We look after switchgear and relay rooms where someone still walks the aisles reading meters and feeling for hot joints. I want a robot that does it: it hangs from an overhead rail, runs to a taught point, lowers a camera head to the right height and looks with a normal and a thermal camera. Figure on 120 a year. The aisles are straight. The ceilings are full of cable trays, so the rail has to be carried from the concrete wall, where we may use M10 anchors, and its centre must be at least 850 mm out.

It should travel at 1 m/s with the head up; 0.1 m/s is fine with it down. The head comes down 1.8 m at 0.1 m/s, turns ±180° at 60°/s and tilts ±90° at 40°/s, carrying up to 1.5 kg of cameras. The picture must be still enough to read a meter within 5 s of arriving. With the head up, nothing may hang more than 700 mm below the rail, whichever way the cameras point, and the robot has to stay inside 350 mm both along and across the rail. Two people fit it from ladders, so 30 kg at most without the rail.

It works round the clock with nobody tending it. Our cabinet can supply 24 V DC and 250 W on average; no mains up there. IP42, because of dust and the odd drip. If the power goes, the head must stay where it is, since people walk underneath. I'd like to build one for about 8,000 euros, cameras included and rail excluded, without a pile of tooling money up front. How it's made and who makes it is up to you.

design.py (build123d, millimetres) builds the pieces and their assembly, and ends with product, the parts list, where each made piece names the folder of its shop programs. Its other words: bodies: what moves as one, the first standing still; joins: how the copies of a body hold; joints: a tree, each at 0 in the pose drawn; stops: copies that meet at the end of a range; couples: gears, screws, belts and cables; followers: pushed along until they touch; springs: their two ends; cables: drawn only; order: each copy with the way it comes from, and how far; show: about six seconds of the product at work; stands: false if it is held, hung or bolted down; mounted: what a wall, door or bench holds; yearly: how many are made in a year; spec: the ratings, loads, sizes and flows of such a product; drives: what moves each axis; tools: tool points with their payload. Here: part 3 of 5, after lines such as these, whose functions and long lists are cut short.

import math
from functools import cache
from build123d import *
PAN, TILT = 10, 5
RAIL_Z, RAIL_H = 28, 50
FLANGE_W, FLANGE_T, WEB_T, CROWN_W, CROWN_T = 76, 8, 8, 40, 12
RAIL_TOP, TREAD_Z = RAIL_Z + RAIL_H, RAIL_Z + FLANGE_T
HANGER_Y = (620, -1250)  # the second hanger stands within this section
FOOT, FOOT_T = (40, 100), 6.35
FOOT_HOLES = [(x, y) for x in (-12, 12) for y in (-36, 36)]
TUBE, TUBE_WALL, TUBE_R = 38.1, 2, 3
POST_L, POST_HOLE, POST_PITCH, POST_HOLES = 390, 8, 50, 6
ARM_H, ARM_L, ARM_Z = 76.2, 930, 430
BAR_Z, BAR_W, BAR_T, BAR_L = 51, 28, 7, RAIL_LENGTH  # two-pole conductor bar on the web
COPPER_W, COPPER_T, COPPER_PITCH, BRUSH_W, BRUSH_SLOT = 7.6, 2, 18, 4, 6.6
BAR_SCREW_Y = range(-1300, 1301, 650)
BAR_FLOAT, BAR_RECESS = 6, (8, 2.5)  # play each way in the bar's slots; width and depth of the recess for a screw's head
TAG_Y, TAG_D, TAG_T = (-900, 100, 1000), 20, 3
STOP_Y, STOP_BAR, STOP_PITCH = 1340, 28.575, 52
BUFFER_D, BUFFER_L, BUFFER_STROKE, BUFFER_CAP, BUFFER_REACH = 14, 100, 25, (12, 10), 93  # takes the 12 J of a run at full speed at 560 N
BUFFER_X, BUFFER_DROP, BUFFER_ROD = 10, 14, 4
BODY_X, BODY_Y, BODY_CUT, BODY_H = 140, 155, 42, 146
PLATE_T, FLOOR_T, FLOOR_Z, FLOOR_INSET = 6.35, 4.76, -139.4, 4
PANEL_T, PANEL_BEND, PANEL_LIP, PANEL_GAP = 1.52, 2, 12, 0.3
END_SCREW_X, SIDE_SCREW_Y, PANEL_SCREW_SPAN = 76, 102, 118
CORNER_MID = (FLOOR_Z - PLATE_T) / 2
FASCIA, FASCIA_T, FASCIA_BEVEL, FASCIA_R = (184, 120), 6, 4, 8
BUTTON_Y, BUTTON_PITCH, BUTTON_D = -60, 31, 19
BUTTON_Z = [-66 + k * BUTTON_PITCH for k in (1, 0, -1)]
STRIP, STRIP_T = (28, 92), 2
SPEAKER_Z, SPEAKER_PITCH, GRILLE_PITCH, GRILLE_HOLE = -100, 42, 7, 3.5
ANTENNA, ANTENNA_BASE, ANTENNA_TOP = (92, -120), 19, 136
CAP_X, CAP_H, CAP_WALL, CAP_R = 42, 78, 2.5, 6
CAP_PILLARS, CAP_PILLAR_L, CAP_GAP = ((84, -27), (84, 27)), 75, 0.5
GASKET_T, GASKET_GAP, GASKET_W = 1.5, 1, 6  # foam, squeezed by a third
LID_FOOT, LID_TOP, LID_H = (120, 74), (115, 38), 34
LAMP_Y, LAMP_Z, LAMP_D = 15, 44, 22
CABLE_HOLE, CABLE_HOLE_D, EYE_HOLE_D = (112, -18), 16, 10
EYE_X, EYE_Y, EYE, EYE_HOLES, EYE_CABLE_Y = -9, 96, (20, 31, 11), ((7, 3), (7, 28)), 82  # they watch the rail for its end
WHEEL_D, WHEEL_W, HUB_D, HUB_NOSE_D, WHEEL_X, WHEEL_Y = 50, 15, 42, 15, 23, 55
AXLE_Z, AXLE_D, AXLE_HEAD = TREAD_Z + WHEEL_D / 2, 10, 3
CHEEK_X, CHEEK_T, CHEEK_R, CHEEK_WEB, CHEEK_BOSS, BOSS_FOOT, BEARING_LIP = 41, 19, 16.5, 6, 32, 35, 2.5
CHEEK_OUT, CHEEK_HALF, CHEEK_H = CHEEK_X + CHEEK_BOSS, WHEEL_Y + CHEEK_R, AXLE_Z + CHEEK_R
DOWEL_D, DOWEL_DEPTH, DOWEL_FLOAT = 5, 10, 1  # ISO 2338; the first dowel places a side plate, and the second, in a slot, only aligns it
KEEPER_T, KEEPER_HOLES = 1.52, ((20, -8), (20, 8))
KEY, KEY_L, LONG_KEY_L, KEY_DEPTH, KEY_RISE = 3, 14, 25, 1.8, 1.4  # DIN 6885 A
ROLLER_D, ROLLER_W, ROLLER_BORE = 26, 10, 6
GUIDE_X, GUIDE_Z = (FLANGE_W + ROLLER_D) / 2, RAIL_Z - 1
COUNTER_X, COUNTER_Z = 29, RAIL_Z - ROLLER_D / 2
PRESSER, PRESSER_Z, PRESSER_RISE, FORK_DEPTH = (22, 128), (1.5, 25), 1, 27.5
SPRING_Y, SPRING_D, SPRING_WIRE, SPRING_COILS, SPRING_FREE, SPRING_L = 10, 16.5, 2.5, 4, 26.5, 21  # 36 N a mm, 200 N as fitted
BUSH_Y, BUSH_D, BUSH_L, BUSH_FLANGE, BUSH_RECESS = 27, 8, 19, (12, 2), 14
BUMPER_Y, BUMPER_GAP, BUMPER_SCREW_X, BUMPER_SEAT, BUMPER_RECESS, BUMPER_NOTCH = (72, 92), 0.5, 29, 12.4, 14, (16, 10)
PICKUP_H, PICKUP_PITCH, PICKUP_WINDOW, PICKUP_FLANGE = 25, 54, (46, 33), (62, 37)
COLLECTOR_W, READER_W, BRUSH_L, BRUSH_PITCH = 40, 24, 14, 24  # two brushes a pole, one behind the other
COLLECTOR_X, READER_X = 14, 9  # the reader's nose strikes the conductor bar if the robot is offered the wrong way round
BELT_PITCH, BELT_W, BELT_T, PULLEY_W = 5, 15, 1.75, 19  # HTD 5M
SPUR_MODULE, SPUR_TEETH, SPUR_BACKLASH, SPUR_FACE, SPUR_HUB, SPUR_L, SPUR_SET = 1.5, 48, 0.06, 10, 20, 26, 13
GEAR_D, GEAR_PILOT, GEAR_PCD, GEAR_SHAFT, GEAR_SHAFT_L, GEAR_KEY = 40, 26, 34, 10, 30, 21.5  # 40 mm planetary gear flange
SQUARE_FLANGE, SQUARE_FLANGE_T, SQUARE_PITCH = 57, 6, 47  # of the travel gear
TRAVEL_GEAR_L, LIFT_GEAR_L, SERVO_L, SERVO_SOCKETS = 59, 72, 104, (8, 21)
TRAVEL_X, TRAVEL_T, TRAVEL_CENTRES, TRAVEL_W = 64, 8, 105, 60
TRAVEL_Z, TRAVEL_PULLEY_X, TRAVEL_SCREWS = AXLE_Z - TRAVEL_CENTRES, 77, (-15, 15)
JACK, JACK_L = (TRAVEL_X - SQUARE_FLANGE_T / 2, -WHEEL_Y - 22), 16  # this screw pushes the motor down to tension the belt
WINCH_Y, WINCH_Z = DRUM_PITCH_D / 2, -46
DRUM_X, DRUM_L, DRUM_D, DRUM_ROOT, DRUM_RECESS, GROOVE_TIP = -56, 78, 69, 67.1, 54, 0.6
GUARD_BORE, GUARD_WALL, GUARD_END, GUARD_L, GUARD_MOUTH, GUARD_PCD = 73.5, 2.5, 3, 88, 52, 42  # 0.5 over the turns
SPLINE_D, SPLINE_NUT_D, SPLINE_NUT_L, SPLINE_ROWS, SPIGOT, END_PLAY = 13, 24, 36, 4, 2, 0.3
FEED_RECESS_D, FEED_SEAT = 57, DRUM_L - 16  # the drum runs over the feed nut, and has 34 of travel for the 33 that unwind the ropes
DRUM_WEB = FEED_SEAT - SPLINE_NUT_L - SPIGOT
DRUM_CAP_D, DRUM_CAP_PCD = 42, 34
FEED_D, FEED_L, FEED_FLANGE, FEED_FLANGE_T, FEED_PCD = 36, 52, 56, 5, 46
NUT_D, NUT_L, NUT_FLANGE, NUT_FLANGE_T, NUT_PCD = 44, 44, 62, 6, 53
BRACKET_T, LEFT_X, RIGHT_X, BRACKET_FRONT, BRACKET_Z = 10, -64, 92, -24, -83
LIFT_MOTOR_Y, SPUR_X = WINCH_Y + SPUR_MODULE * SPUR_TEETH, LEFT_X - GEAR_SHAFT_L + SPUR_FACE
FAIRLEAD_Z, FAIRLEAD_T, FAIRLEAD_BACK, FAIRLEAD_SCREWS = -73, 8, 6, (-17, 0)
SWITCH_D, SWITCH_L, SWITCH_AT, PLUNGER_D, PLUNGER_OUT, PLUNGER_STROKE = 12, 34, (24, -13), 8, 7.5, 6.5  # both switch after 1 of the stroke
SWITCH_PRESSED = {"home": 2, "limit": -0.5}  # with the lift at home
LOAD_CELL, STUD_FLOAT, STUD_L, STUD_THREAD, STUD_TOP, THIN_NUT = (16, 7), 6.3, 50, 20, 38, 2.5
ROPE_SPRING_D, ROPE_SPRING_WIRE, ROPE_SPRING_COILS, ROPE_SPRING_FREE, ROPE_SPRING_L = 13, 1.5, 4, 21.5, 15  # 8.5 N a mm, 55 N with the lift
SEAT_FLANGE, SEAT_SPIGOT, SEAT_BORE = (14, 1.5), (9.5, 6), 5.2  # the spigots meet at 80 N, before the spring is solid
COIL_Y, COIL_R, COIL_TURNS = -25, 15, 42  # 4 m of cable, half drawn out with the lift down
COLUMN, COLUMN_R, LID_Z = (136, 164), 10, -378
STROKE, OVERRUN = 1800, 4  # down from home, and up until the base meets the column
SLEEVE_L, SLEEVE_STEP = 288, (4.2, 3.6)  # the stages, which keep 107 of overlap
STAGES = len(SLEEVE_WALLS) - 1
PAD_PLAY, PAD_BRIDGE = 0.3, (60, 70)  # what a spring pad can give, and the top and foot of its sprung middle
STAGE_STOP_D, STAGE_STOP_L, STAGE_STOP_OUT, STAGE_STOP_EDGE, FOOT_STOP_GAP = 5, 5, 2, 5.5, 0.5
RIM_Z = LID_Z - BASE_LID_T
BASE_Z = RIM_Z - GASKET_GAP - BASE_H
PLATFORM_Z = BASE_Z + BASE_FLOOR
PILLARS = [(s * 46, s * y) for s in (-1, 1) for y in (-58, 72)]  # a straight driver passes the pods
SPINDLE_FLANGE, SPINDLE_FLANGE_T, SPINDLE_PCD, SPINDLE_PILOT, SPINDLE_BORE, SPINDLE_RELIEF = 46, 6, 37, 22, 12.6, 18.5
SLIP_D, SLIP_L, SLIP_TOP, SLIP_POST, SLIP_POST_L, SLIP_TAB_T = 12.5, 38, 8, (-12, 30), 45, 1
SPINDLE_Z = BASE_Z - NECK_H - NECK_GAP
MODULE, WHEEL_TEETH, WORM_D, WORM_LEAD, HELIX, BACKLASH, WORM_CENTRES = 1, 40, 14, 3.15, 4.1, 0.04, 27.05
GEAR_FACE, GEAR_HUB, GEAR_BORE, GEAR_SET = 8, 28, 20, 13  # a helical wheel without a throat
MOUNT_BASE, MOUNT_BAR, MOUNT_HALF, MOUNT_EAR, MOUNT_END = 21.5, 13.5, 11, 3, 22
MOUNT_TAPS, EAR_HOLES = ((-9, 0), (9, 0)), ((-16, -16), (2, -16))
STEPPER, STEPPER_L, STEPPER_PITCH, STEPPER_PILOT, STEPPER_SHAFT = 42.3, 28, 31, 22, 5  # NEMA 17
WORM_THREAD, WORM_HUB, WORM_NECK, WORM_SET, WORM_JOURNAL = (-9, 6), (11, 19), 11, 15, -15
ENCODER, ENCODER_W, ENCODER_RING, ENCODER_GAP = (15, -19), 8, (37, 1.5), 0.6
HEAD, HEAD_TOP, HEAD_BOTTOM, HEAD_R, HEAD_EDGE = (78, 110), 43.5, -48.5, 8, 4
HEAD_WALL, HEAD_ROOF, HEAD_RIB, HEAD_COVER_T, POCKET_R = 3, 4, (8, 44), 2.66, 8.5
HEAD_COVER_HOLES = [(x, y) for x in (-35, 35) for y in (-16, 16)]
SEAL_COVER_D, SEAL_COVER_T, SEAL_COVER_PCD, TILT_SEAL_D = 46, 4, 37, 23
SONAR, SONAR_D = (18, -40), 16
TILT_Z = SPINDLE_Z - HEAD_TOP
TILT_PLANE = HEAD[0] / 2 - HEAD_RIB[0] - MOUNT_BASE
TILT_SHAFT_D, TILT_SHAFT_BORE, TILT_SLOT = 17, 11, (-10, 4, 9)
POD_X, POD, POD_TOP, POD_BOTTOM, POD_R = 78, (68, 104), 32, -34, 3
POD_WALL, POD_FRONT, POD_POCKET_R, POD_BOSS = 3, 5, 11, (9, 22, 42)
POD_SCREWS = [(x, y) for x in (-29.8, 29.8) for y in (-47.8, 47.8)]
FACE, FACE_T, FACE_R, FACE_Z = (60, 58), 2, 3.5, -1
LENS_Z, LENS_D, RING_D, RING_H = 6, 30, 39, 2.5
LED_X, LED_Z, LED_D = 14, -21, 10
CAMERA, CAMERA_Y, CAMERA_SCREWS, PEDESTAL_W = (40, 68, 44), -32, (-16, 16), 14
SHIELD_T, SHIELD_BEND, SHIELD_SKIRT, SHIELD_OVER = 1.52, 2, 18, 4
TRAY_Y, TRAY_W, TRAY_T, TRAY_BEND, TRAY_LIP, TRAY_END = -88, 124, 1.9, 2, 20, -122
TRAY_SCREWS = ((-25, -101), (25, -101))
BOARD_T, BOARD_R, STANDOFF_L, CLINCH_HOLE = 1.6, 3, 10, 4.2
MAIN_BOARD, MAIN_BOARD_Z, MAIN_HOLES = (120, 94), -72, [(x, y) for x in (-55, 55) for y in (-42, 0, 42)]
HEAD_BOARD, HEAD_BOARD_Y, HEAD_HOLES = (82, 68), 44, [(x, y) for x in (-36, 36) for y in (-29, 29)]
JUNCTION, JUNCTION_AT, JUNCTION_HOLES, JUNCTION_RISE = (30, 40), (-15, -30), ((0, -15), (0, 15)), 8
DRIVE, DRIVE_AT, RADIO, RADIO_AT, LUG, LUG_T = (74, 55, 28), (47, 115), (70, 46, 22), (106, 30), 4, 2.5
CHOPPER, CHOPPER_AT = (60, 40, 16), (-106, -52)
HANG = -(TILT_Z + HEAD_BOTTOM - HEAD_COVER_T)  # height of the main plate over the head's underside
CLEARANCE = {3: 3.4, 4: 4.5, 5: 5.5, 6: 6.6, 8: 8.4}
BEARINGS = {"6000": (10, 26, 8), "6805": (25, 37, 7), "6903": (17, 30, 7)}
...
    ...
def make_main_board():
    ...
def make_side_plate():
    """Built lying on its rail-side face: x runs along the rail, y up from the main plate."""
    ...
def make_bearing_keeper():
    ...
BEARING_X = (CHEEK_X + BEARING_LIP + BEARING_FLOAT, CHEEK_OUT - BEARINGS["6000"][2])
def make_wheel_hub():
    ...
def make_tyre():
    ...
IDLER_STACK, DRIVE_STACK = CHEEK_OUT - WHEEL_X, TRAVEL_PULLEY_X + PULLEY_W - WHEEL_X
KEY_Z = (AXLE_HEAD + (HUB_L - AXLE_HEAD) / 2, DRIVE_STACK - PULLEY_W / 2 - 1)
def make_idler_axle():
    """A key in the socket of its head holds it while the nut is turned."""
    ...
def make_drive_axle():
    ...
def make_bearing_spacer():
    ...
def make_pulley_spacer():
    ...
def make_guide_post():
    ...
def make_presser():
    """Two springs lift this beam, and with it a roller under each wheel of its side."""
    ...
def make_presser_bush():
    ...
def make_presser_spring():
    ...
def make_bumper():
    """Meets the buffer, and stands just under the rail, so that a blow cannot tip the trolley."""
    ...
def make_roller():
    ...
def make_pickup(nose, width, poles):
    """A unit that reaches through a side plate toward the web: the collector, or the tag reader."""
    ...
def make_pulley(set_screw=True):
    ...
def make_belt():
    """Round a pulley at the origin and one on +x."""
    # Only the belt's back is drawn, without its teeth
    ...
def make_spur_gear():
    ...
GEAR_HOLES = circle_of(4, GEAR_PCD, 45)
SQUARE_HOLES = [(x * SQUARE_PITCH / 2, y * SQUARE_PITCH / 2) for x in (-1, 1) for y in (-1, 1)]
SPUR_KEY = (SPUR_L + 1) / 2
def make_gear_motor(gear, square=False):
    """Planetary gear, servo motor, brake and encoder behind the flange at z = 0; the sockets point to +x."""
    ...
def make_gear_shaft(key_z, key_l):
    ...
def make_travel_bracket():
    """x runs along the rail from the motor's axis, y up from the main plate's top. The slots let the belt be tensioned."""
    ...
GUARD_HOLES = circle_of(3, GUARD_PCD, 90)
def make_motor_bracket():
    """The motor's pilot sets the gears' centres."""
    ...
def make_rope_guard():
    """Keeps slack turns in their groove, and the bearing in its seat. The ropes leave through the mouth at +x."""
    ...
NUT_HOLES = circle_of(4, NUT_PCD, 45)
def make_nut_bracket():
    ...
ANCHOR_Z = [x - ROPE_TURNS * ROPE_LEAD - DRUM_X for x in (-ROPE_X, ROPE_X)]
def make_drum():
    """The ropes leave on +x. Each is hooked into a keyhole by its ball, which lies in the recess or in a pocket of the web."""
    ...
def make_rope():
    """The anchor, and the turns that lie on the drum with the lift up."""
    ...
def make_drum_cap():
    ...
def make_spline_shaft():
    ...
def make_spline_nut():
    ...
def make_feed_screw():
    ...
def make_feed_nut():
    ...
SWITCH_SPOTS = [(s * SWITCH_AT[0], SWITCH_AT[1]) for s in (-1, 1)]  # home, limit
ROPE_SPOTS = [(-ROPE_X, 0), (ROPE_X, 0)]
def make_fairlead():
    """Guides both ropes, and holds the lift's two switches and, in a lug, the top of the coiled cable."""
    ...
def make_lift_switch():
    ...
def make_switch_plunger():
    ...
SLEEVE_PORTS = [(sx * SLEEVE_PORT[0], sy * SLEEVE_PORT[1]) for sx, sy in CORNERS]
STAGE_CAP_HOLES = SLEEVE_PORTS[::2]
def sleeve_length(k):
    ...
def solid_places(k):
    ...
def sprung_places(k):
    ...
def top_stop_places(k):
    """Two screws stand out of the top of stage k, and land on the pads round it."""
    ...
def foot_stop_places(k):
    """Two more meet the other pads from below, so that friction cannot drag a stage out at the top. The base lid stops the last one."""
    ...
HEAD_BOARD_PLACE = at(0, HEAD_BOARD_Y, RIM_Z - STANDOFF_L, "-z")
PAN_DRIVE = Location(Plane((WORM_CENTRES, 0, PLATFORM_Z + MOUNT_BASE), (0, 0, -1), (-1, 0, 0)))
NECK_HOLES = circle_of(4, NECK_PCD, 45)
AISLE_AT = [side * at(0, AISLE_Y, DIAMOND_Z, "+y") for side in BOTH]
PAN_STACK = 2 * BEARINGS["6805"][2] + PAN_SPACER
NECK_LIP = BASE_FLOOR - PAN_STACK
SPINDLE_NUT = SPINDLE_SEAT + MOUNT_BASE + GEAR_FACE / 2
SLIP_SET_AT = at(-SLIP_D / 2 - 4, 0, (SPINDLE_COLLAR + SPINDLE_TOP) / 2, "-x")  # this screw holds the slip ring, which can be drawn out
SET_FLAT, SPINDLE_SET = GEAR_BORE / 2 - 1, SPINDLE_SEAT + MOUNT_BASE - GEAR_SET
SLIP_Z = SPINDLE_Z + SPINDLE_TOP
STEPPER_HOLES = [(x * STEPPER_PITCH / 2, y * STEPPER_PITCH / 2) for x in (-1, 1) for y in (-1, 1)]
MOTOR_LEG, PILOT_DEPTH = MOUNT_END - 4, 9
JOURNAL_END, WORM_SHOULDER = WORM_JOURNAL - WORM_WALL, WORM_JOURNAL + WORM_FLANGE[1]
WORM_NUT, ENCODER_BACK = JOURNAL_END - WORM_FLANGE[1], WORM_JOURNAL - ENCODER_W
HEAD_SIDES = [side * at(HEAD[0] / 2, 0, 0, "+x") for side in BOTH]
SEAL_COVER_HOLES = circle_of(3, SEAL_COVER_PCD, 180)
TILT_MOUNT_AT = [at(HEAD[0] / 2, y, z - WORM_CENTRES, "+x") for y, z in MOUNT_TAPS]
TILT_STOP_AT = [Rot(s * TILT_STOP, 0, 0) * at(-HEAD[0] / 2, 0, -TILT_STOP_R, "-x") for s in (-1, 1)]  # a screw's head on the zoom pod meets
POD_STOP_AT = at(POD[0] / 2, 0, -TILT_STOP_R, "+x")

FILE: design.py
def make_head_housing():
    """Its origin lies on the tilt axis."""
    with BuildPart() as housing:
        extrude(rounded(HEAD, HEAD_R, Plane.XY.offset(HEAD_BOTTOM)), HEAD_TOP - HEAD_BOTTOM)
        fillet(housing.edges().group_by(Axis.Z)[-1], HEAD_EDGE)
        with BuildSketch(Plane.XY.offset(HEAD_BOTTOM)):
            Rectangle(HEAD[0] - 2 * HEAD_RIB[0], HEAD_RIB[1] + 2 * POCKET_R)
            room = (HEAD[1] - HEAD_RIB[1]) / 2 - HEAD_WALL
            with Locations(*[(0, s * (HEAD_RIB[1] + room) / 2) for s in (-1, 1)]):
                RectangleRounded(HEAD[0] - 2 * HEAD_WALL, room, POCKET_R)
        extrude(amount=HEAD_TOP - HEAD_ROOF - HEAD_BOTTOM, mode=CUT)
        seat(HEAD_SIDES, BEARINGS["6903"][1] - TIGHT, HEAD_RIB[0])
        drill([side * Pos(x, y) for side in HEAD_SIDES for x, y in SEAL_COVER_HOLES], 3, HEAD_RIB[0])
        drill(TILT_MOUNT_AT, CLEARANCE[4], HEAD_RIB[0])
        drill(TILT_STOP_AT, 4, HEAD_RIB[0])
        seat([at(0, 0, HEAD_TOP)], SPINDLE_PILOT, HEAD_ROOF)
        drill([at(x, y, HEAD_TOP) for x, y in circle_of(4, SPINDLE_PCD, 45)], CLEARANCE[4], HEAD_ROOF)
        tap([at(x, y, HEAD_BOTTOM, "-z") for x, y in HEAD_COVER_HOLES], 3, 7)
    return housing.part


JUNCTION_PLACE = Pos(*JUNCTION_AT, JUNCTION_RISE)


def make_head_cover():
    with BuildPart() as cover:
        extrude(rounded(HEAD, HEAD_R), HEAD_COVER_T)
        sunk([at(x, y, 0, "-z") for x, y in HEAD_COVER_HOLES], 3, HEAD_COVER_T)
        drill([at(*SONAR, HEAD_COVER_T)], SONAR_D + 0.5, HEAD_COVER_T)
        drill([JUNCTION_PLACE * Pos(x, y) for x, y in JUNCTION_HOLES], CLINCH_HOLE, JUNCTION_RISE)
    return cover.part


SEAL_COVER = [(TILT_SEAL_D, 0), (SEAL_COVER_D, 0), (SEAL_COVER_D, SEAL_COVER_T, 0.5), (TILT_SEAL_D, SEAL_COVER_T, 0.5)]
SHOULDER_X, SHAFT_END = (HEAD[0] - BEARING_FLOAT) / 2 - BEARINGS["6903"][2], POD_X - POD[0] / 2 + POD_BOSS[0]
POD_SET_X = SHAFT_END - POD_BOSS[0] / 2
TILT_SHAFT = [(TILT_SHAFT_BORE, -SHAFT_END, 0.8), (TILT_SHAFT_D, -SHAFT_END, 0.5), (TILT_SHAFT_D, -SHOULDER_X), (GEAR_BORE - 0.03, -SHOULDER_X, 0.3), (GEAR_BORE - 0.03, SHOULDER_X, 0.3),
              (TILT_SHAFT_D, SHOULDER_X), (TILT_SHAFT_D, SHAFT_END, 0.5), (TILT_SHAFT_BORE, SHAFT_END, 0.8)]
POD_FLAT = TILT_SHAFT_D / 2 - 0.6


def make_seal_cover():
    with BuildPart() as cover:
        turn(SEAL_COVER)
        sunk([at(x, y, SEAL_COVER_T) for x, y in SEAL_COVER_HOLES], 3, SEAL_COVER_T)
    return cover.part


def make_tilt_shaft():
    """+x points down: the wheel's flat is there, the cable window and the pods' flats are opposite."""
    middle = TILT_PLANE + GEAR_SET
    with BuildPart() as shaft:
        turn(TILT_SHAFT)
        block((SET_FLAT, GEAR_BORE / 2), (-5, 5), (middle - 4, middle + 4), CUT)
        for z in (-POD_SET_X, POD_SET_X):
            block((-GEAR_BORE / 2, -POD_FLAT), (-5, 5), (z - 3, z + 3), CUT)
        with BuildSketch(Plane.YZ):
            with Locations((0, (TILT_SLOT[0] + TILT_SLOT[1]) / 2)):
                RectangleRounded(TILT_SLOT[2], TILT_SLOT[1] - TILT_SLOT[0], 3)
        extrude(amount=-GEAR_BORE / 2, mode=CUT)
    return shaft.part


def make_shaft_grommet():
    """Lines the cable window of the tilt shaft."""
    size, middle = (TILT_SLOT[1] - TILT_SLOT[0], TILT_SLOT[2]), ((TILT_SLOT[0] + TILT_SLOT[1]) / 2, 0)
    with BuildPart() as grommet:
        for more, z, height, mode in ((-0.03, TILT_SHAFT_BORE / 2, 5, Mode.ADD), (0.8, GEAR_BORE / 2, 1, Mode.ADD), (-0.8, 0, GEAR_BORE, CUT)):
            extrude(rounded([v + 2 * more for v in size], 3 + more, Plane.XY.offset(z), middle), height, mode=mode)
    return grommet.part


POD_PORTS = {"zoom": [(-LED_X, LED_Z), (LED_X, LED_Z)], "thermal": [(0, LED_Z)]}
CAMERA_Z = LENS_Z - CAMERA[2] / 2


def make_pod(kind, side):
    """An open box that looks along -y; side is the way to the head housing along x."""
    inner, floor = side * POD[0] / 2, POD_BOTTOM + POD_WALL
    front = Plane((0, -POD[1] / 2, 0), (1, 0, 0), (0, -1, 0))
    with BuildPart() as pod:
        extrude(rounded(POD, POD_R, Plane.XY.offset(POD_BOTTOM)), POD_TOP - POD_BOTTOM)
        with BuildSketch(Plane.XY.offset(floor)) as room:
            with Locations((0, (POD_FRONT - POD_WALL) / 2)):
                RectangleRounded(POD[0] - 2 * POD_WALL, POD[1] - POD_WALL - POD_FRONT, POD_POCKET_R)
            wall, crest = inner - side * POD_WALL, inner - side * POD_BOSS[0]
            ramp = [(wall, -POD_BOSS[2] / 2), (crest, -POD_BOSS[1] / 2), (crest, POD_BOSS[1] / 2), (wall, POD_BOSS[2] / 2)]
            Polygon(*ramp[::-side], align=None, mode=CUT)
            fillet([v for v in room.vertices() if abs(abs(v.Y) - POD_BOSS[2] / 2) < 0.01], POCKET_R)
        extrude(amount=POD_TOP - floor, mode=CUT)
        with BuildSketch(Plane.XY.offset(floor)):
            SlotCenterToCenter(CAMERA_SCREWS[1] - CAMERA_SCREWS[0], PEDESTAL_W, rotation=90)
        extrude(amount=CAMERA_Z - floor)
        extrude(rounded([v + 0.4 for v in FACE], FACE_R + 0.2, front, (0, FACE_Z)), -FACE_T, mode=CUT)
        drill([at(0, -POD[1] / 2, LENS_Z, "-y")], LENS_D, POD_FRONT)
        drill([at(x, -POD[1] / 2, z, "-y") for x, z in POD_PORTS[kind]], LED_D + 0.5, POD_FRONT)
        seat([at(inner, 0, 0, "+x" if side > 0 else "-x")], TILT_SHAFT_D + 0.03, POD_BOSS[0])
        set_screw = [at(inner - side * POD_BOSS[0] / 2, 0, POD_TOP)]
        drill(set_screw, 4, POD_TOP)
        drill(set_screw, CLEARANCE[4], 13)
        sunk([at(0, y, POD_BOTTOM, "-z") for y in CAMERA_SCREWS], 3, CAMERA_Z - POD_BOTTOM)
        tap([at(x, y, POD_TOP) for x, y in POD_SCREWS], 3, 6)
        if kind == "zoom":
            drill([POD_STOP_AT], 4, POD_BOSS[0])
    return pod.part


def make_zoom_pod():
    return make_pod("zoom", 1)


def make_thermal_pod():
    return make_pod("thermal", -1)


SHIELD_X = POD[0] / 2 + SHIELD_BEND + SHIELD_T


def make_sun_shield():
    """Closes a pod, with a skirt down its outer side."""
    with BuildPart() as shield:
        corner = Plane((SHIELD_X, 0, SHIELD_T), (1, 0, 0), (0, -1, 0))
        extrude(angle_section(corner, -SHIELD_X - POD[0] / 2, SHIELD_SKIRT, SHIELD_T, SHIELD_BEND), POD[1] / 2 + SHIELD_OVER, both=True)
        fillet(shield.edges().filter_by(Axis.Z).group_by(Axis.X)[0] + shield.edges().filter_by(Axis.X).group_by(Axis.Z)[0], 3)
        drill([at(x, y, SHIELD_T) for x, y in POD_SCREWS], CLEARANCE[3], SHIELD_T)
    return shield.part


def make_pod_face(kind):
    with BuildPart() as face:
        extrude(rounded(FACE, FACE_R, centre=(0, FACE_Z)), FACE_T)
        drill([at(0, LENS_Z, FACE_T)], LENS_D + 4.5, FACE_T)
        drill([at(x, z, FACE_T) for x, z in POD_PORTS[kind]], LED_D + 0.5, FACE_T)
    return face.part


def make_zoom_face():
    return make_pod_face("zoom")


def make_thermal_face():
    return make_pod_face("thermal")


LENS_RING = [(LENS_D - 1, 0), (RING_D, 0), (RING_D, RING_H, 0.8), (LENS_D - 1, RING_H, 1.2)]


def make_lens_ring():
    return make_turned(LENS_RING)


def make_window():
    return make_turned([(0, 0), (LENS_D + 4, 0), (LENS_D + 4, FACE_T), (0, FACE_T)])


def make_camera(length):
    with BuildPart() as camera:
        block((-CAMERA[0] / 2, CAMERA[0] / 2), (CAMERA_Y, CAMERA_Y + length), (CAMERA_Z, CAMERA_Z + CAMERA[2]))
        boss([at(0, CAMERA_Y, LENS_Z, "-y")], 34, 13)
        countersink([at(0, CAMERA_Y - 13, LENS_Z, "-y")], 28, 22)
        drill([at(0, y, CAMERA_Z, "-z") for y in CAMERA_SCREWS], 3, 8)
    return camera.part


def make_fill_light():
    return make_turned([(0, -9), (LED_D, -9), (LED_D, 0), (12, 0), (12, 1), (9, 2.5), (0, 3)])


def make_microphone():
    return make_turned([(0, -8), (LED_D, -8), (LED_D, 0), (12, 0), (12, 1), (8, 1), (8, 0.4), (0, 0.4)])


def make_sonar():
    return make_turned([(0, 0), (SONAR_D, 0), (SONAR_D, HEAD_COVER_T), (20, HEAD_COVER_T), (20, 14), (0, 14)])


# ================================================================ where every copy stands
BODY = Pos(0, 0, HANG)
SIDES = [BODY * side for side in BOTH]
HANGERS = [BODY * Pos(0, y, RAIL_TOP) for y in HANGER_Y]
STOPS = [side * Pos(0, STOP_Y, RAIL_Z) for side in SIDES]
BAR = BODY * Pos(WEB_T / 2, 0, BAR_Z)
WHEELS = [side * at(0, y, AXLE_Z, "+x") for side in SIDES for y in (-WHEEL_Y, WHEEL_Y)]  # the first one is driven
PRESSERS = [side * Pos(COUNTER_X, 0, 0) for side in SIDES]
COUNTERS = [presser * at(0, y, COUNTER_Z, "+x") for presser in PRESSERS for y in (-WHEEL_Y, WHEEL_Y)]
GUIDES = [BODY * place for place in GUIDE_AT]

ROLLERS = [guide * Pos(0, 0, GUIDE_Z) for guide in GUIDES] + [counter * Pos(0, 0, -ROLLER_W / 2) for counter in COUNTERS]
UPRIGHT = Location(Plane.YZ)
TRAVEL_MOTOR = BODY * at(TRAVEL_X, -WHEEL_Y, TRAVEL_Z, "+x")
LIFT_MOTOR = BODY * Pos(LEFT_X, LIFT_MOTOR_Y, WINCH_Z) * Rot(0, 0, 180) * FACING["+x"]
WINCH = BODY * Location(Plane((0, WINCH_Y, WINCH_Z), (0, -1, 0), (1, 0, 0)))
DRUM_AT, FEED_AT = WINCH * Pos(0, 0, DRUM_X), WINCH * Pos(0, 0, DRUM_X + FEED_SEAT)
MOTOR_PULLEY = TRAVEL_MOTOR * Pos(0, 0, TRAVEL_PULLEY_X - TRAVEL_X)
LIFT_ROTOR = LIFT_MOTOR * Rot(0, 0, 180 / SPUR_TEETH)
SPURS = [LIFT_ROTOR * at(0, 0, GEAR_SHAFT_L, "-z"), WINCH * at(0, 0, SPUR_X, "-z")]
END_PANELS = [side * Pos(0, -BODY_Y, 0) for side in SIDES]
SIDE_PANELS = [side * Rot(0, 0, 90) * Pos(0, -BODY_X, 0) for side in SIDES]
BUTTONS = [BODY * at(BODY_X + FASCIA_T, BUTTON_Y, z, "+x") for z in BUTTON_Z]
MAIN_BOARD_PLACE = at(0, TRAY_Y - STANDOFF_L, MAIN_BOARD_Z, "-y")
LID = BODY * Pos(0, 0, LID_Z)
FEET = [LID * Pos(0, 0, OVERRUN), *[LID] * STAGES]
CELLS = [BODY * at(x, y, RIM_Z, "-z") for x, y in ROPE_SPOTS]
ROPE_NUT = LOAD_CELL[1] + 2 * SEAT_FLANGE[1] + ROPE_SPRING_L
BASE_RIM = BODY * Pos(0, 0, RIM_Z - GASKET_GAP)
SWIVEL = BODY * Rot(0, 0, PAN)
HEAD_FRAME = SWIVEL * Pos(0, 0, TILT_Z)
HEAD_COVER = HEAD_FRAME * Pos(0, 0, HEAD_BOTTOM - HEAD_COVER_T)
TILT_FRAME = HEAD_FRAME * Rot(TILT, 0, 0)
PODS = [TILT_FRAME * Pos(x, 0, 0) for x in (-POD_X, POD_X)]  # zoom camera, thermal camera
FRONTS = [pod * at(0, -POD[1] / 2, 0, "-y") for pod in PODS]
WORM_DRIVES = [BODY * PAN_DRIVE, HEAD_FRAME * Pos(TILT_PLANE, 0, -WORM_CENTRES)]  # pan, tilt
GEARS = [drive * at(0, 0, WORM_CENTRES, "+x") * Rot(0, 0, angle) for drive, angle in zip(WORM_DRIVES, (-PAN, TILT))]
WORMS = [drive * FACING["+y"] * Rot(0, 0, 180 - WHEEL_TEETH * angle) for drive, angle in zip(WORM_DRIVES, (-PAN, TILT))]
PAN_BEARINGS = [BODY * Pos(0, 0, PLATFORM_Z - z) for z in (PAN_STACK, BEARINGS["6805"][2])]
TILT_BEARINGS = [HEAD_FRAME * side * Pos(0, 0, SHOULDER_X - HEAD[0] / 2) for side in HEAD_SIDES]
WHEEL_BEARINGS = [wheel * Pos(0, 0, x) for wheel in WHEELS for x in BEARING_X]
WINCH_BEARINGS = [BODY * at(LEFT_X - 8, WINCH_Y, WINCH_Z, "+x"), BODY * at(RIGHT_X + 8, WINCH_Y, WINCH_Z, "-x")]
WORM_BEARINGS = [drive * at(0, y, 0, way) for drive in WORM_DRIVES for y, way in ((WORM_SHOULDER, "-y"), (WORM_NUT, "+y"))]
SWITCHES = [LID * Pos(x, y, SLEEVE_L + PLUNGER_OUT - pressed) for (x, y), pressed in zip(SWITCH_SPOTS, SWITCH_PRESSED.values())]
SLEEVES = ["Column", *(f"Stage {k}" for k in range(1, STAGES + 1))]


def on(frames, places):
    return [frame * place for frame in frames for place in places]


def on_sleeves(places):
    return [foot * place for k, foot in enumerate(FEET) for place in places(k)]


def spots(points, z, way="+z"):
    return [at(x, y, z, way) for x, y in points]


PLACES = {
    "Rail": [BODY],
    "Conductor bar": [BAR],
    "Conductor": on([BAR], [Pos(BAR_T - 1 - COPPER_T / 2, 0, s * COPPER_PITCH / 2) for s in (-1, 1)]),
    "Conductor screw": on([BAR], [at(BAR_T - BAR_RECESS[1], y, 0, "+x") for y in BAR_SCREW_Y]),
    "Feed block": [BAR * Pos(0, -BAR_L / 2, 0)],
    "Position tag": on([BODY], [at(-WEB_T / 2, y, BAR_Z, "-x") for y in TAG_Y]),
    "Hanger foot": HANGERS,
    "Hanger post": on(HANGERS, [Pos(0, 0, FOOT_T)]),
    "Post plug": on(HANGERS, [Pos(0, 0, FOOT_T + POST_L)]),
    "Hanger arm": on(HANGERS, [Location(Plane((-TUBE / 2, 0, ARM_Z - RAIL_TOP), (0, -1, 0), (-1, 0, 0)))]),
    "Wall plate": on(HANGERS, [Location(Plane((-TUBE / 2 - ARM_L, 0, ARM_Z - RAIL_TOP), (0, -1, 0), (-1, 0, 0)))]),
    "Hanger screw": on(HANGERS, spots(FOOT_HOLES, FOOT_T)),
    "End stop": STOPS,
    "End stop screw": on(STOPS, STOP_SCREW_AT),
    "Buffer": on(STOPS, [BUFFER_AT]),
    "Buffer rod": on(STOPS, [BUFFER_AT]),
    "Buffer nut": on(STOPS, [at(BUFFER_X, STOP_BAR, -BUFFER_DROP, "+y")]),

    "Main plate": [BODY],
    "Large grommet": on(SIDES, [Pos(*CABLE_HOLE, 0)]),
    "Small grommet": on(SIDES, [Pos(EYE_X, EYE_CABLE_Y, 0)]),
    "Side plate": on(SIDES, [Pos(CHEEK_X, 0, 0) * UPRIGHT]),
    "Side plate screw": on([BODY], CHEEK_SCREW_AT),
    "Dowel": on([BODY * Pos(0, 0, -6)], DOWEL_AT),
    "Wheel bearing inner": WHEEL_BEARINGS,
    "Wheel bearing outer": WHEEL_BEARINGS,
    "Bearing spacer": on(WHEEL_BEARINGS[::2], [Pos(0, 0, BEARINGS["6000"][2])]),
    "Bearing keeper": on(WHEELS, [Pos(0, 0, CHEEK_OUT)]),
    "Keeper screw": on(WHEELS, spots(KEEPER_HOLES, CHEEK_OUT + KEEPER_T)),
    "Wheel hub": on(WHEELS, [Pos(0, 0, WHEEL_X)]),
    "Tyre": on(WHEELS, [Pos(0, 0, WHEEL_X)]),
    "Drive axle": on(WHEELS[:1], [Pos(0, 0, WHEEL_X)]),
    "Idler axle": on(WHEELS[1:], [Pos(0, 0, WHEEL_X)]),
    "Axle nut": [wheel * Pos(0, 0, WHEEL_X + (IDLER_STACK if k else DRIVE_STACK)) for k, wheel in enumerate(WHEELS)],
    "Key": [*on([WHEELS[0] * Pos(0, 0, WHEEL_X)], key_places(*KEY_Z)), DRUM_AT * at(0, SPLINE_NUT_D / 2 - KEY_DEPTH, DRUM_WEB + SPLINE_NUT_L / 2, "+y") * Rot(0, 0, 90),
            *on([TRAVEL_MOTOR], key_places(GEAR_KEY))],
    "Pulley spacer": on(WHEELS[:1], [Pos(0, 0, CHEEK_OUT)]),
    "Wheel pulley": on(WHEELS[:1], [Pos(0, 0, TRAVEL_PULLEY_X)]),
    "Roller": ROLLERS,
    "Roller race": ROLLERS,
    "Guide post": GUIDES,
    "Guide bolt": on(GUIDES, [Pos(0, 0, GUIDE_Z + ROLLER_W)]),
    "Guide nut": on(GUIDES, [at(0, 0, -PLATE_T, "-z")]),
    "Presser": PRESSERS,
    "Roller pin": on(COUNTERS, [Pos(0, 0, -PRESSER[0] / 2)]),
    "Presser spring": on(PRESSERS, [Pos(0, y, 0) for y in (-SPRING_Y, SPRING_Y)]),
    "Presser bush": on([BODY], BUSH_AT),
    "Presser screw": on([BODY * Pos(0, 0, BUSH_L)], BUSH_AT),
    "Bumper": SIDES,
    "Bumper washer": on([BODY * Pos(0, 0, BUMPER_SEAT)], BUMPER_SCREW_AT),
    "Bumper screw": on([BODY * Pos(0, 0, BUMPER_SEAT + 1.6)], BUMPER_SCREW_AT),
    "Collector": SIDES[:1],
    "Tag reader": SIDES[1:],
    "Pickup screw": on(SIDES, [at(CHEEK_X + CHEEK_WEB + 3, y * PICKUP_PITCH / 2, BAR_Z, "+x") for y in (-1, 1)]),
    "Travel bracket": [BODY * Pos(TRAVEL_X, -WHEEL_Y, 0) * UPRIGHT],
    "Travel motor": [TRAVEL_MOTOR],
    "Travel motor shaft": [TRAVEL_MOTOR],
    "Lift motor": [LIFT_MOTOR],
    "Lift motor shaft": [LIFT_ROTOR],
    "Motor washer": on([TRAVEL_MOTOR], spots(SQUARE_HOLES, TRAVEL_T)),
    "Travel motor screw": on([TRAVEL_MOTOR], spots(SQUARE_HOLES, TRAVEL_T + 0.8)),
    "Jack screw": [BODY * Pos(*JACK, TRAVEL_Z + SQUARE_FLANGE / 2 + JACK_L)],
    "Lift motor screw": on([LIFT_MOTOR], spots(GEAR_HOLES, BRACKET_T)),
    "Motor pulley": [MOTOR_PULLEY],
    "Pulley set screw": [MOTOR_PULLEY * at(AXLE_D / 2 - KEY_DEPTH + KEY + 6, 0, PULLEY_W / 2, "+x")],
    "Travel belt": [MOTOR_PULLEY * Pos(0, 0, PULLEY_W / 2) * Rot(0, 0, 180)],
    "Spur gear": SPURS,
    "Gear key": on(SPURS, key_places(SPUR_KEY)),
    "Gear set screw": on(SPURS, [at(AXLE_D / 2 - KEY_DEPTH + KEY + 5, 0, SPUR_SET, "+x")]),
    "Bracket screw": on([BODY], BRACKET_SCREW_AT),

    "Motor bracket": [BODY * Pos(LEFT_X - BRACKET_T, 0, 0) * UPRIGHT],
    "Nut bracket": [BODY * Pos(RIGHT_X, 0, 0) * UPRIGHT],
    "Winch bearing inner": WINCH_BEARINGS,
    "Winch bearing outer": WINCH_BEARINGS,
    "Spline shaft": [WINCH],
    "Rope guard": [WINCH * Pos(0, 0, LEFT_X)],
    "Guard screw": on([WINCH], spots(GUARD_HOLES, LEFT_X + GUARD_END)),
    "Spline nut": [DRUM_AT * Pos(0, 0, DRUM_WEB)],
    "Drum": [DRUM_AT],
    "Drum cap": [DRUM_AT * Pos(0, 0, DRUM_WEB - KEEPER_T)],
    "Drum cap screw": on([DRUM_AT], spots(circle_of(3, DRUM_CAP_PCD, 30), DRUM_WEB - KEEPER_T, "-z")),
    "Rope": on([DRUM_AT], [Pos(0, 0, z) for z in ANCHOR_Z]),
    "Feed screw": [FEED_AT],
    "Feed screw screw": on([FEED_AT], spots(circle_of(4, FEED_PCD, 45), FEED_FLANGE_T)),
    "Feed nut": [WINCH * Pos(0, 0, RIGHT_X - NUT_L)],
    "Feed nut screw": on([WINCH], spots(NUT_HOLES, RIGHT_X + BRACKET_T)),
    "Fairlead": [BODY * Pos(0, 0, FAIRLEAD_Z)],
    "Fairlead screw": on([BODY], [at(x, y, FAIRLEAD_Z - FAIRLEAD_T / 2, way) for x, way in ((LEFT_X - BRACKET_T, "-x"), (RIGHT_X + BRACKET_T, "+x")) for y in FAIRLEAD_SCREWS]),
    "Lift switch": SWITCHES,
    "Switch plunger": [switch * Pos(0, 0, max(pressed, 0) - PLUNGER_OUT) for switch, pressed in zip(SWITCHES, SWITCH_PRESSED.values())],
    "Switch nut": on([BODY], spots(SWITCH_SPOTS, FAIRLEAD_Z)),
    "Cable gland": [BODY * Pos(0, COIL_Y, z) for z in (FAIRLEAD_Z, LID_Z)],

    "Cap": SIDES,
    "Cap gasket": SIDES,
    "Cap pillar": on([BODY], CAP_PILLAR_AT),
    "Cap lid": on(SIDES, [Pos(0, 0, CAP_H)]),
    "Cap screw": on([BODY * Pos(0, 0, CAP_H + LID_H)], CAP_PILLAR_AT),
    "Lamp": on(SIDES, [LAMP_AT]),
    "Lamp lens": on(SIDES, [LAMP_AT]),
    "Lamp nut": on(SIDES, [LAMP_AT * at(0, 0, -CAP_WALL, "-z")]),
    "Antenna socket": [BODY * Pos(*ANTENNA, 0)],
    "Antenna nut": [BODY * at(*ANTENNA, -PLATE_T, "-z")],
    "Antenna": [BODY * Pos(*ANTENNA, ANTENNA_BASE)],
    "Obstacle sensor": on(SIDES, [Pos(EYE_X, EYE_Y, 0)]),
    "Sensor screw": on([BODY * Pos(0, 0, EYE[2])], EYE_SCREW_AT),
    "Board tray": [BODY],
    "Tray screw": on([BODY], spots(TRAY_SCREWS, -PLATE_T - TRAY_T, "-z")),
    "Tray standoff": on([BODY * MAIN_BOARD_PLACE], spots(MAIN_HOLES, -STANDOFF_L)),
    "Main board": [BODY * MAIN_BOARD_PLACE],
    "Board screw": on([BODY * MAIN_BOARD_PLACE], spots(MAIN_HOLES, BOARD_T)) + on([BODY * HEAD_BOARD_PLACE], spots(HEAD_HOLES, BOARD_T))
                   + on([HEAD_COVER * JUNCTION_PLACE], spots(JUNCTION_HOLES, BOARD_T)),
    "Corner post": on([BODY * Pos(0, 0, CORNER_MID)], [Rot(0, 0, 0), Rot(180, 0, 0), Rot(0, 180, 0), Rot(0, 0, 180)]),
    "Post screw": on([BODY], spots(PORTS, 0)),
    "Bottom plate": [BODY],
    "Bottom screw": on([BODY], spots(PORTS, FLOOR_Z - FLOOR_T, "-z")),
    "Servo drive": on([BODY], DRIVE_PLACES),
    "Radio": [BODY * RADIO_PLACE],
    "Brake chopper": [BODY * CHOPPER_PLACE],
    "Unit screw": on([BODY * Pos(0, 0, LUG_T)], UNIT_SCREW_AT),
    "End panel": END_PANELS,
    "Button panel": SIDE_PANELS[:1],
    "Speaker panel": SIDE_PANELS[1:],
    "Panel screw": on(END_PANELS, [at(x, 0, z, "-y") for x, z in panel_screws(END_SCREW_X)]) + on(SIDE_PANELS, [at(x, 0, z, "-y") for x, z in panel_screws(SIDE_SCREW_Y)]),
    "Fascia": [BODY * Pos(BODY_X, 0, CORNER_MID) * UPRIGHT],
    "Button strip": [BODY * Pos(BODY_X + FASCIA_T - STRIP_T, BUTTON_Y, BUTTON_Z[1]) * UPRIGHT],
    "Latching button": BUTTONS[::2],  # power, stop
    "Reset button": BUTTONS[1:2],
    "Button nut": on(BUTTONS, [at(0, 0, -FASCIA_T - PANEL_T, "-z")]),
    "Speaker": [SIDE_PANELS[1] * at(0, PANEL_T, SPEAKER_Z, "+y")],
    "Speaker screw": on(SIDE_PANELS[1:], [at(x, 0, z, "-y") for x, z in SPEAKER_SCREWS]),
    "Speaker nut": on(SIDE_PANELS[1:], [at(x, PANEL_T + 4, z, "+y") for x, z in SPEAKER_SCREWS]),

    **{name: [foot] for name, foot in zip(SLEEVES, FEET)},
    "Pad shim": on_sleeves(solid_places),
    "Slide pad": on(on_sleeves(solid_places), [Pos(0, 0, PAD_PLAY)]),
    "Spring pad": on_sleeves(sprung_places),
    "Pad spring": on_sleeves(sprung_places),
    "Stage stop": on(on_sleeves(top_stop_places), [Pos(0, 0, STAGE_STOP_OUT)]),
    "Foot stop": on(on_sleeves(foot_stop_places), [at(0, 0, STAGE_STOP_OUT - STAGE_STOP_L, "-z")]),
    "Stage cap": [LID * Pos(0, 0, sleeve_length(STAGES))],
    "Stage cap screw": on([LID], spots(STAGE_CAP_HOLES, SLEEVE_L)),
    "Base lid": [BODY * Pos(0, 0, RIM_Z)],
    "Stage screw": on([BODY], spots(SLEEVE_PORTS, RIM_Z, "-z")),
    "Rope end": on([LID], spots(ROPE_SPOTS, 0)),
    "Load cell": CELLS,
    "Spring seat": on(CELLS, [at(0, 0, LOAD_CELL[1]), at(0, 0, ROPE_NUT, "-z")]),
    "Rope spring": on(CELLS, [Pos(0, 0, LOAD_CELL[1] + SEAT_FLANGE[1])]),
    "Rope nut": on(CELLS, [Pos(0, 0, ROPE_NUT)]),
    "Rope lock nut": on(CELLS, [Pos(0, 0, ROPE_NUT + THIN_NUT)]),
    "Board pillar": on([BODY * HEAD_BOARD_PLACE], spots(HEAD_HOLES, -STANDOFF_L)),
    "Head board": [BODY * HEAD_BOARD_PLACE],
    "Base pillar": on([BODY], spots(PILLARS, RIM_Z, "-z")),
    "Base gasket": [BODY * at(0, 0, RIM_Z, "-z")],
    "Base": [BASE_RIM],
    "Aisle sensor": on([BASE_RIM], AISLE_AT),
    "Base screw": on([BODY], spots(PILLARS, BASE_Z, "-z")),
    "Neck": [BODY * Pos(0, 0, BASE_Z)],
    "Neck screw": on([BODY], spots(NECK_HOLES, PLATFORM_Z)),
    "Pan bearing inner": PAN_BEARINGS,
    "Pan bearing outer": PAN_BEARINGS,
    "Pan spacer": [PAN_BEARINGS[0] * Pos(0, 0, BEARINGS["6805"][2])],
    "Pan seal": [BODY * at(0, 0, BASE_Z + NECK_LIP - 2, "-z")],
    "Pan spindle": [SWIVEL * Pos(0, 0, SPINDLE_Z)],
    "Pan nut": [SWIVEL * Pos(0, 0, SPINDLE_Z + SPINDLE_NUT)],
    "Slip ring": [SWIVEL * Pos(0, 0, SLIP_Z)],
    "Slip ring set screw": [SWIVEL * Pos(0, 0, SPINDLE_Z) * SLIP_SET_AT],
    "Slip ring core": [BODY * Pos(0, 0, SLIP_Z)],
    "Slip ring post": [BODY * Pos(*SLIP_POST, PLATFORM_Z)],
    "Slip ring screw": [BODY * Pos(*SLIP_POST, PLATFORM_Z + SLIP_POST_L + SLIP_TAB_T)],
    "Spindle screw": on([HEAD_FRAME], spots(circle_of(4, SPINDLE_PCD, 45), HEAD_TOP - HEAD_ROOF, "-z")),

    "Worm mount": WORM_DRIVES,
    "Worm bearing inner": WORM_BEARINGS,
    "Worm bearing outer": WORM_BEARINGS,
    "Stepper": on(WORM_DRIVES, [at(0, MOUNT_END, 0, "-y")]),
    "Stepper shaft": on(WORMS, [at(0, 0, MOUNT_END, "-z")]),
    "Stepper screw": on(WORM_DRIVES, [at(x, MOTOR_LEG, z, "-y") for x, z in STEPPER_HOLES]),
    "Worm": WORMS,
    "Worm nut": on(WORMS, [at(0, 0, WORM_NUT, "-z")]),
    "Worm set screw": on(WORMS, [at(STEPPER_SHAFT / 2 - 0.5 + 4, 0, WORM_SET, "+x")]),
    "Worm wheel": GEARS,
    "Wheel set screw": on(GEARS, [at(SET_FLAT + 5, 0, GEAR_SET, "+x")]),
    "Encoder ring": on(GEARS, [Pos(0, 0, GEAR_FACE / 2)]),
    "Encoder head": WORM_DRIVES,
    "Encoder screw": on(WORM_DRIVES, [Pos(*ENCODER, MOUNT_HALF + 5)]),
    "Pan mount screw": on(WORM_DRIVES[:1], [at(MOUNT_BASE - MOUNT_EAR, y, z, "-x") for y, z in EAR_HOLES]),
    "Tilt mount screw": on([HEAD_FRAME], TILT_MOUNT_AT),

    "Head housing": [HEAD_FRAME],
    "Head cover": [HEAD_COVER],
    "Cover standoff": on([HEAD_COVER * JUNCTION_PLACE], spots(JUNCTION_HOLES, -JUNCTION_RISE)),
    "Junction board": [HEAD_COVER * JUNCTION_PLACE],
    "Head cover screw": on([HEAD_COVER], spots(HEAD_COVER_HOLES, 0, "-z")),
    "Down sensor": [HEAD_COVER * Pos(*SONAR, 0)],
    "Tilt bearing inner": TILT_BEARINGS,
    "Tilt bearing outer": TILT_BEARINGS,
    "Seal cover": on([HEAD_FRAME], HEAD_SIDES),
    "Tilt seal": on(on([HEAD_FRAME], HEAD_SIDES), [Pos(0, 0, 0.5)]),
    "Seal cover screw": on(on([HEAD_FRAME], HEAD_SIDES), spots(SEAL_COVER_HOLES, SEAL_COVER_T)),
    "Tilt shaft": [TILT_FRAME * FACING["+x"]],
    "Shaft grommet": [TILT_FRAME],
    "Tilt stop": [*on([HEAD_FRAME], TILT_STOP_AT), PODS[0] * POD_STOP_AT],
    "Zoom pod": PODS[:1],
    "Thermal pod": PODS[1:],
    "Pod set screw": on([TILT_FRAME], [Pos(x, 0, POD_FLAT + 10) for x in (-POD_SET_X, POD_SET_X)]),
    "Sun shield": [PODS[0] * Pos(0, 0, POD_TOP) * Rot(0, 0, 180), PODS[1] * Pos(0, 0, POD_TOP)],
    "Shield screw": on(PODS, spots(POD_SCREWS, POD_TOP + SHIELD_T)),
    "Zoom face": on(FRONTS[:1], [Pos(0, 0, -FACE_T)]),
    "Thermal face": on(FRONTS[1:], [Pos(0, 0, -FACE_T)]),
    "Zoom window": on(FRONTS[:1], [Pos(0, LENS_Z, -FACE_T)]),
    "Thermal window": on(FRONTS[1:], [Pos(0, LENS_Z, -FACE_T)]),
    "Zoom ring": on(FRONTS[:1], [Pos(0, LENS_Z, 0)]),
    "Thermal ring": on(FRONTS[1:], [Pos(0, LENS_Z, 0)]),
    "Fill light": on(FRONTS[:1], spots(POD_PORTS["zoom"], 0)),
    "Microphone": on(FRONTS[1:], spots(POD_PORTS["thermal"], 0)),
    "Zoom camera": PODS[:1],
    "Thermal camera": PODS[1:],
    "Camera screw": on(PODS, [at(0, y, POD_BOTTOM, "-z") for y in CAMERA_SCREWS]),
}

if __name__ == "__main__":
    def copies(name, piece):
        return [place * piece for place in PLACES[name]]

    assembly = Compound(children=[
        *copies("Rail", make_rail()),  # Rail
        *copies("Conductor bar", make_conductor_bar()),  # Conductor bar
        *copies("Conductor", make_conductor()),  # Conductor
        *copies("Conductor screw", make_screw("button", 4, 12)),  # Conductor screw
        *copies("Feed block", make_feed_block()),  # Feed block
        *copies("Position tag", make_turned([(0, 0), (TAG_D, 0), (TAG_D, TAG_T, 0.5), (0, TAG_T)])),  # Position tag
        *copies("Hanger foot", make_hanger_foot()),  # Hanger foot
        *copies("Hanger post", make_hanger_post()),  # Hanger post
        *copies("Post plug", make_post_plug()),  # Post plug
        *copies("Hanger arm", make_hanger_arm()),  # Hanger arm
        *copies("Wall plate", make_wall_plate()),  # Wall plate

        *copies("Hanger screw", make_screw("cap", 6, 16)),  # Hanger screw
        *copies("End stop", make_end_stop()),  # End stop
        *copies("End stop screw", make_screw("cap", 6, 35)),  # End stop screw
        *copies("Buffer", make_buffer()),  # Buffer
        *copies("Buffer rod", make_buffer_rod()),  # Buffer rod
        *copies("Buffer nut", make_nut(BUFFER_D, 21, 7)),  # Buffer nut
        *copies("Main plate", make_main_plate()),  # Main plate
        *copies("Large grommet", make_grommet(CABLE_HOLE_D, CABLE_HOLE_D - 3.5)),  # Large grommet
        *copies("Small grommet", make_grommet(EYE_HOLE_D, 2.5)),  # Small grommet
        *copies("Side plate", make_side_plate()),  # Side plate
        *copies("Side plate screw", make_screw("sunk", 6, 20)),  # Side plate screw
        *copies("Dowel", make_turned([(0, 0), (DOWEL_D, 0, 0.5), (DOWEL_D, 14, 0.5), (0, 14)])),  # Dowel
        *copies("Wheel bearing inner", make_bearing("6000", "inner")),  # Wheel bearing inner
        *copies("Wheel bearing outer", make_bearing("6000", "outer")),  # Wheel bearing outer
        *copies("Bearing spacer", make_bearing_spacer()),  # Bearing spacer
        *copies("Bearing keeper", make_bearing_keeper()),  # Bearing keeper
        *copies("Keeper screw", make_screw("button", 3, 8)),  # Keeper screw
        *copies("Wheel hub", make_wheel_hub()),  # Wheel hub
        *copies("Tyre", make_tyre()),  # Tyre
        *copies("Drive axle", make_drive_axle()),  # Drive axle
        *copies("Idler axle", make_idler_axle()),  # Idler axle
        *copies("Axle nut", make_nut(8, 13, 6.8, 2.4)),  # Axle nut
        *copies("Key", make_key(KEY_L)),  # Key
        *copies("Pulley spacer", make_pulley_spacer()),  # Pulley spacer
        *copies("Wheel pulley", make_pulley(set_screw=False)),  # Wheel pulley
        *copies("Roller", make_roller()),  # Roller
        *copies("Roller race", make_ring(ROLLER_BORE + 0.02, 11.1, ROLLER_W)),  # Roller race
        *copies("Guide post", make_guide_post()),  # Guide post
        *copies("Guide bolt", make_screw("cap", 6, 55)),  # Guide bolt
        *copies("Guide nut", make_nut(6, 10, 5.2, 1.8)),  # Guide nut
        *copies("Presser", make_presser()),  # Presser
        *copies("Roller pin", make_turned([(0, 0), (ROLLER_BORE, 0, 0.6), (ROLLER_BORE, PRESSER[0], 0.6), (0, PRESSER[0])])),  # Roller pin
        *copies("Presser spring", make_presser_spring()),  # Presser spring
        *copies("Presser bush", make_presser_bush()),  # Presser bush
        *copies("Presser screw", make_screw("button", 5, 25)),  # Presser screw
        *copies("Bumper", make_bumper()),  # Bumper
        *copies("Bumper washer", make_ring(6.4, 12, 1.6)),  # Bumper washer
        *copies("Bumper screw", make_screw("cap", 6, 20)),  # Bumper screw
        *copies("Collector", make_pickup(COLLECTOR_X, COLLECTOR_W, (-COPPER_PITCH / 2, COPPER_PITCH / 2))),  # Collector
        *copies("Tag reader", make_pickup(READER_X, READER_W, ())),  # Tag reader
        *copies("Pickup screw", make_screw("cap", 3, 8)),  # Pickup screw
        *copies("Travel bracket", make_travel_bracket()),  # Travel bracket
        *copies("Travel motor", make_gear_motor(TRAVEL_GEAR_L, square=True)),  # Travel motor
        *copies("Travel motor shaft", make_gear_shaft(GEAR_KEY, KEY_L)),  # Travel motor shaft
        *copies("Lift motor", make_gear_motor(LIFT_GEAR_L)),  # Lift motor
        *copies("Lift motor shaft", make_gear_shaft(GEAR_SHAFT_L - SPUR_KEY, LONG_KEY_L)),  # Lift motor shaft
        *copies("Motor washer", make_ring(4.3, 9, 0.8)),  # Motor washer
        *copies("Travel motor screw", make_screw("cap", 4, 14)),  # Travel motor screw
        *copies("Jack screw", make_screw("set", 4, JACK_L)),  # Jack screw
        *copies("Lift motor screw", make_screw("cap", 4, 16)),  # Lift motor screw
        *copies("Motor pulley", make_pulley()),  # Motor pulley
        *copies("Pulley set screw", make_screw("set", 4, 6)),  # Pulley set screw
        *copies("Travel belt", make_belt()),  # Travel belt
        *copies("Spur gear", make_spur_gear()),  # Spur gear
        *copies("Gear key", make_key(LONG_KEY_L)),  # Gear key
        *copies("Gear set screw", make_screw("set", 4, 5)),  # Gear set screw
        *copies("Bracket screw", make_screw("sunk", 5, 16)),  # Bracket screw
        *copies("Motor bracket", make_motor_bracket()),  # Motor bracket
        *copies("Nut bracket", make_nut_bracket()),  # Nut bracket
        *copies("Winch bearing inner", make_bearing("6000", "inner")),  # Winch bearing inner
        *copies("Winch bearing outer", make_bearing("6000", "outer")),  # Winch bearing outer
        *copies("Spline shaft", make_spline_shaft()),  # Spline shaft
        *copies("Rope guard", make_rope_guard()),  # Rope guard
        *copies("Guard screw", make_screw("sunk", 4, 10)),  # Guard screw
        *copies("Spline nut", make_spline_nut()),  # Spline nut
        *copies("Drum", make_drum()),  # Drum
        *copies("Drum cap", make_drum_cap()),  # Drum cap
        *copies("Drum cap screw", make_screw("cap", 3, 8)),  # Drum cap screw
        *copies("Rope", make_rope()),  # Rope
        *copies("Feed screw", make_feed_screw()),  # Feed screw
        *copies("Feed screw screw", make_screw("button", 4, 12)),  # Feed screw screw
        *copies("Feed nut", make_feed_nut()),  # Feed nut
        *copies("Feed nut screw", make_screw("cap", 4, 16)),  # Feed nut screw
        *copies("Fairlead", make_fairlead()),  # Fairlead
        *copies("Fairlead screw", make_screw("button", 4, 20)),  # Fairlead screw
        *copies("Lift switch", make_lift_switch()),  # Lift switch
        *copies("Switch plunger", make_switch_plunger()),  # Switch plunger
        *copies("Switch nut", make_nut(SWITCH_D, 18, 6)),  # Switch nut
        *copies("Cable gland", make_gland()),  # Cable gland
        *copies("Cap", make_cap()),  # Cap
        *copies("Cap gasket", make_cap_gasket()),  # Cap gasket
        *copies("Cap pillar", make_pillar(4, 7, CAP_PILLAR_L, 6)),  # Cap pillar
        *copies("Cap screw", make_screw("cap", 4, 45)),  # Cap screw
        *copies("Cap lid", make_cap_lid()),  # Cap lid
        *copies("Lamp", make_lamp()),  # Lamp
        *copies("Lamp lens", make_lamp_lens()),  # Lamp lens
        *copies("Lamp nut", make_nut(LAMP_D, 26, 4)),  # Lamp nut
        *copies("Antenna socket", make_antenna_socket()),  # Antenna socket
        *copies("Antenna nut", make_nut(6.35, 8, 2.5)),  # Antenna nut
        *copies("Antenna", make_antenna()),  # Antenna
        *copies("Obstacle sensor", make_eye()),  # Obstacle sensor
        *copies("Sensor screw", make_screw("cap", 3, 16)),  # Sensor screw
        *copies("Board tray", make_tray()),  # Board tray
        *copies("Tray screw", make_screw("button", 4, 8)),  # Tray screw
        *copies("Tray standoff", make_ring(3, CLINCH_HOLE, STANDOFF_L)),  # Tray standoff
        *copies("Main board", make_main_board()),  # Main board
        *copies("Board screw", make_screw("button", 3, 6)),  # Board screw
        *copies("Corner post", make_corner_post()),  # Corner post
        *copies("Post screw", make_screw("sunk", 4, 16)),  # Post screw
        *copies("Bottom plate", make_bottom_plate()),  # Bottom plate
        *copies("Bottom screw", make_screw("button", 4, 12)),  # Bottom screw
        *copies("Servo drive", make_unit(DRIVE)),  # Servo drive
        *copies("Radio", make_unit(RADIO)),  # Radio
        *copies("Brake chopper", make_unit(CHOPPER)),  # Brake chopper
        *copies("Unit screw", make_screw("button", 3, 6)),  # Unit screw
        *copies("End panel", make_end_panel()),  # End panel
        *copies("Button panel", make_button_panel()),  # Button panel
        *copies("Speaker panel", make_speaker_panel()),  # Speaker panel
        *copies("Panel screw", make_screw("button", 3, 5)),  # Panel screw
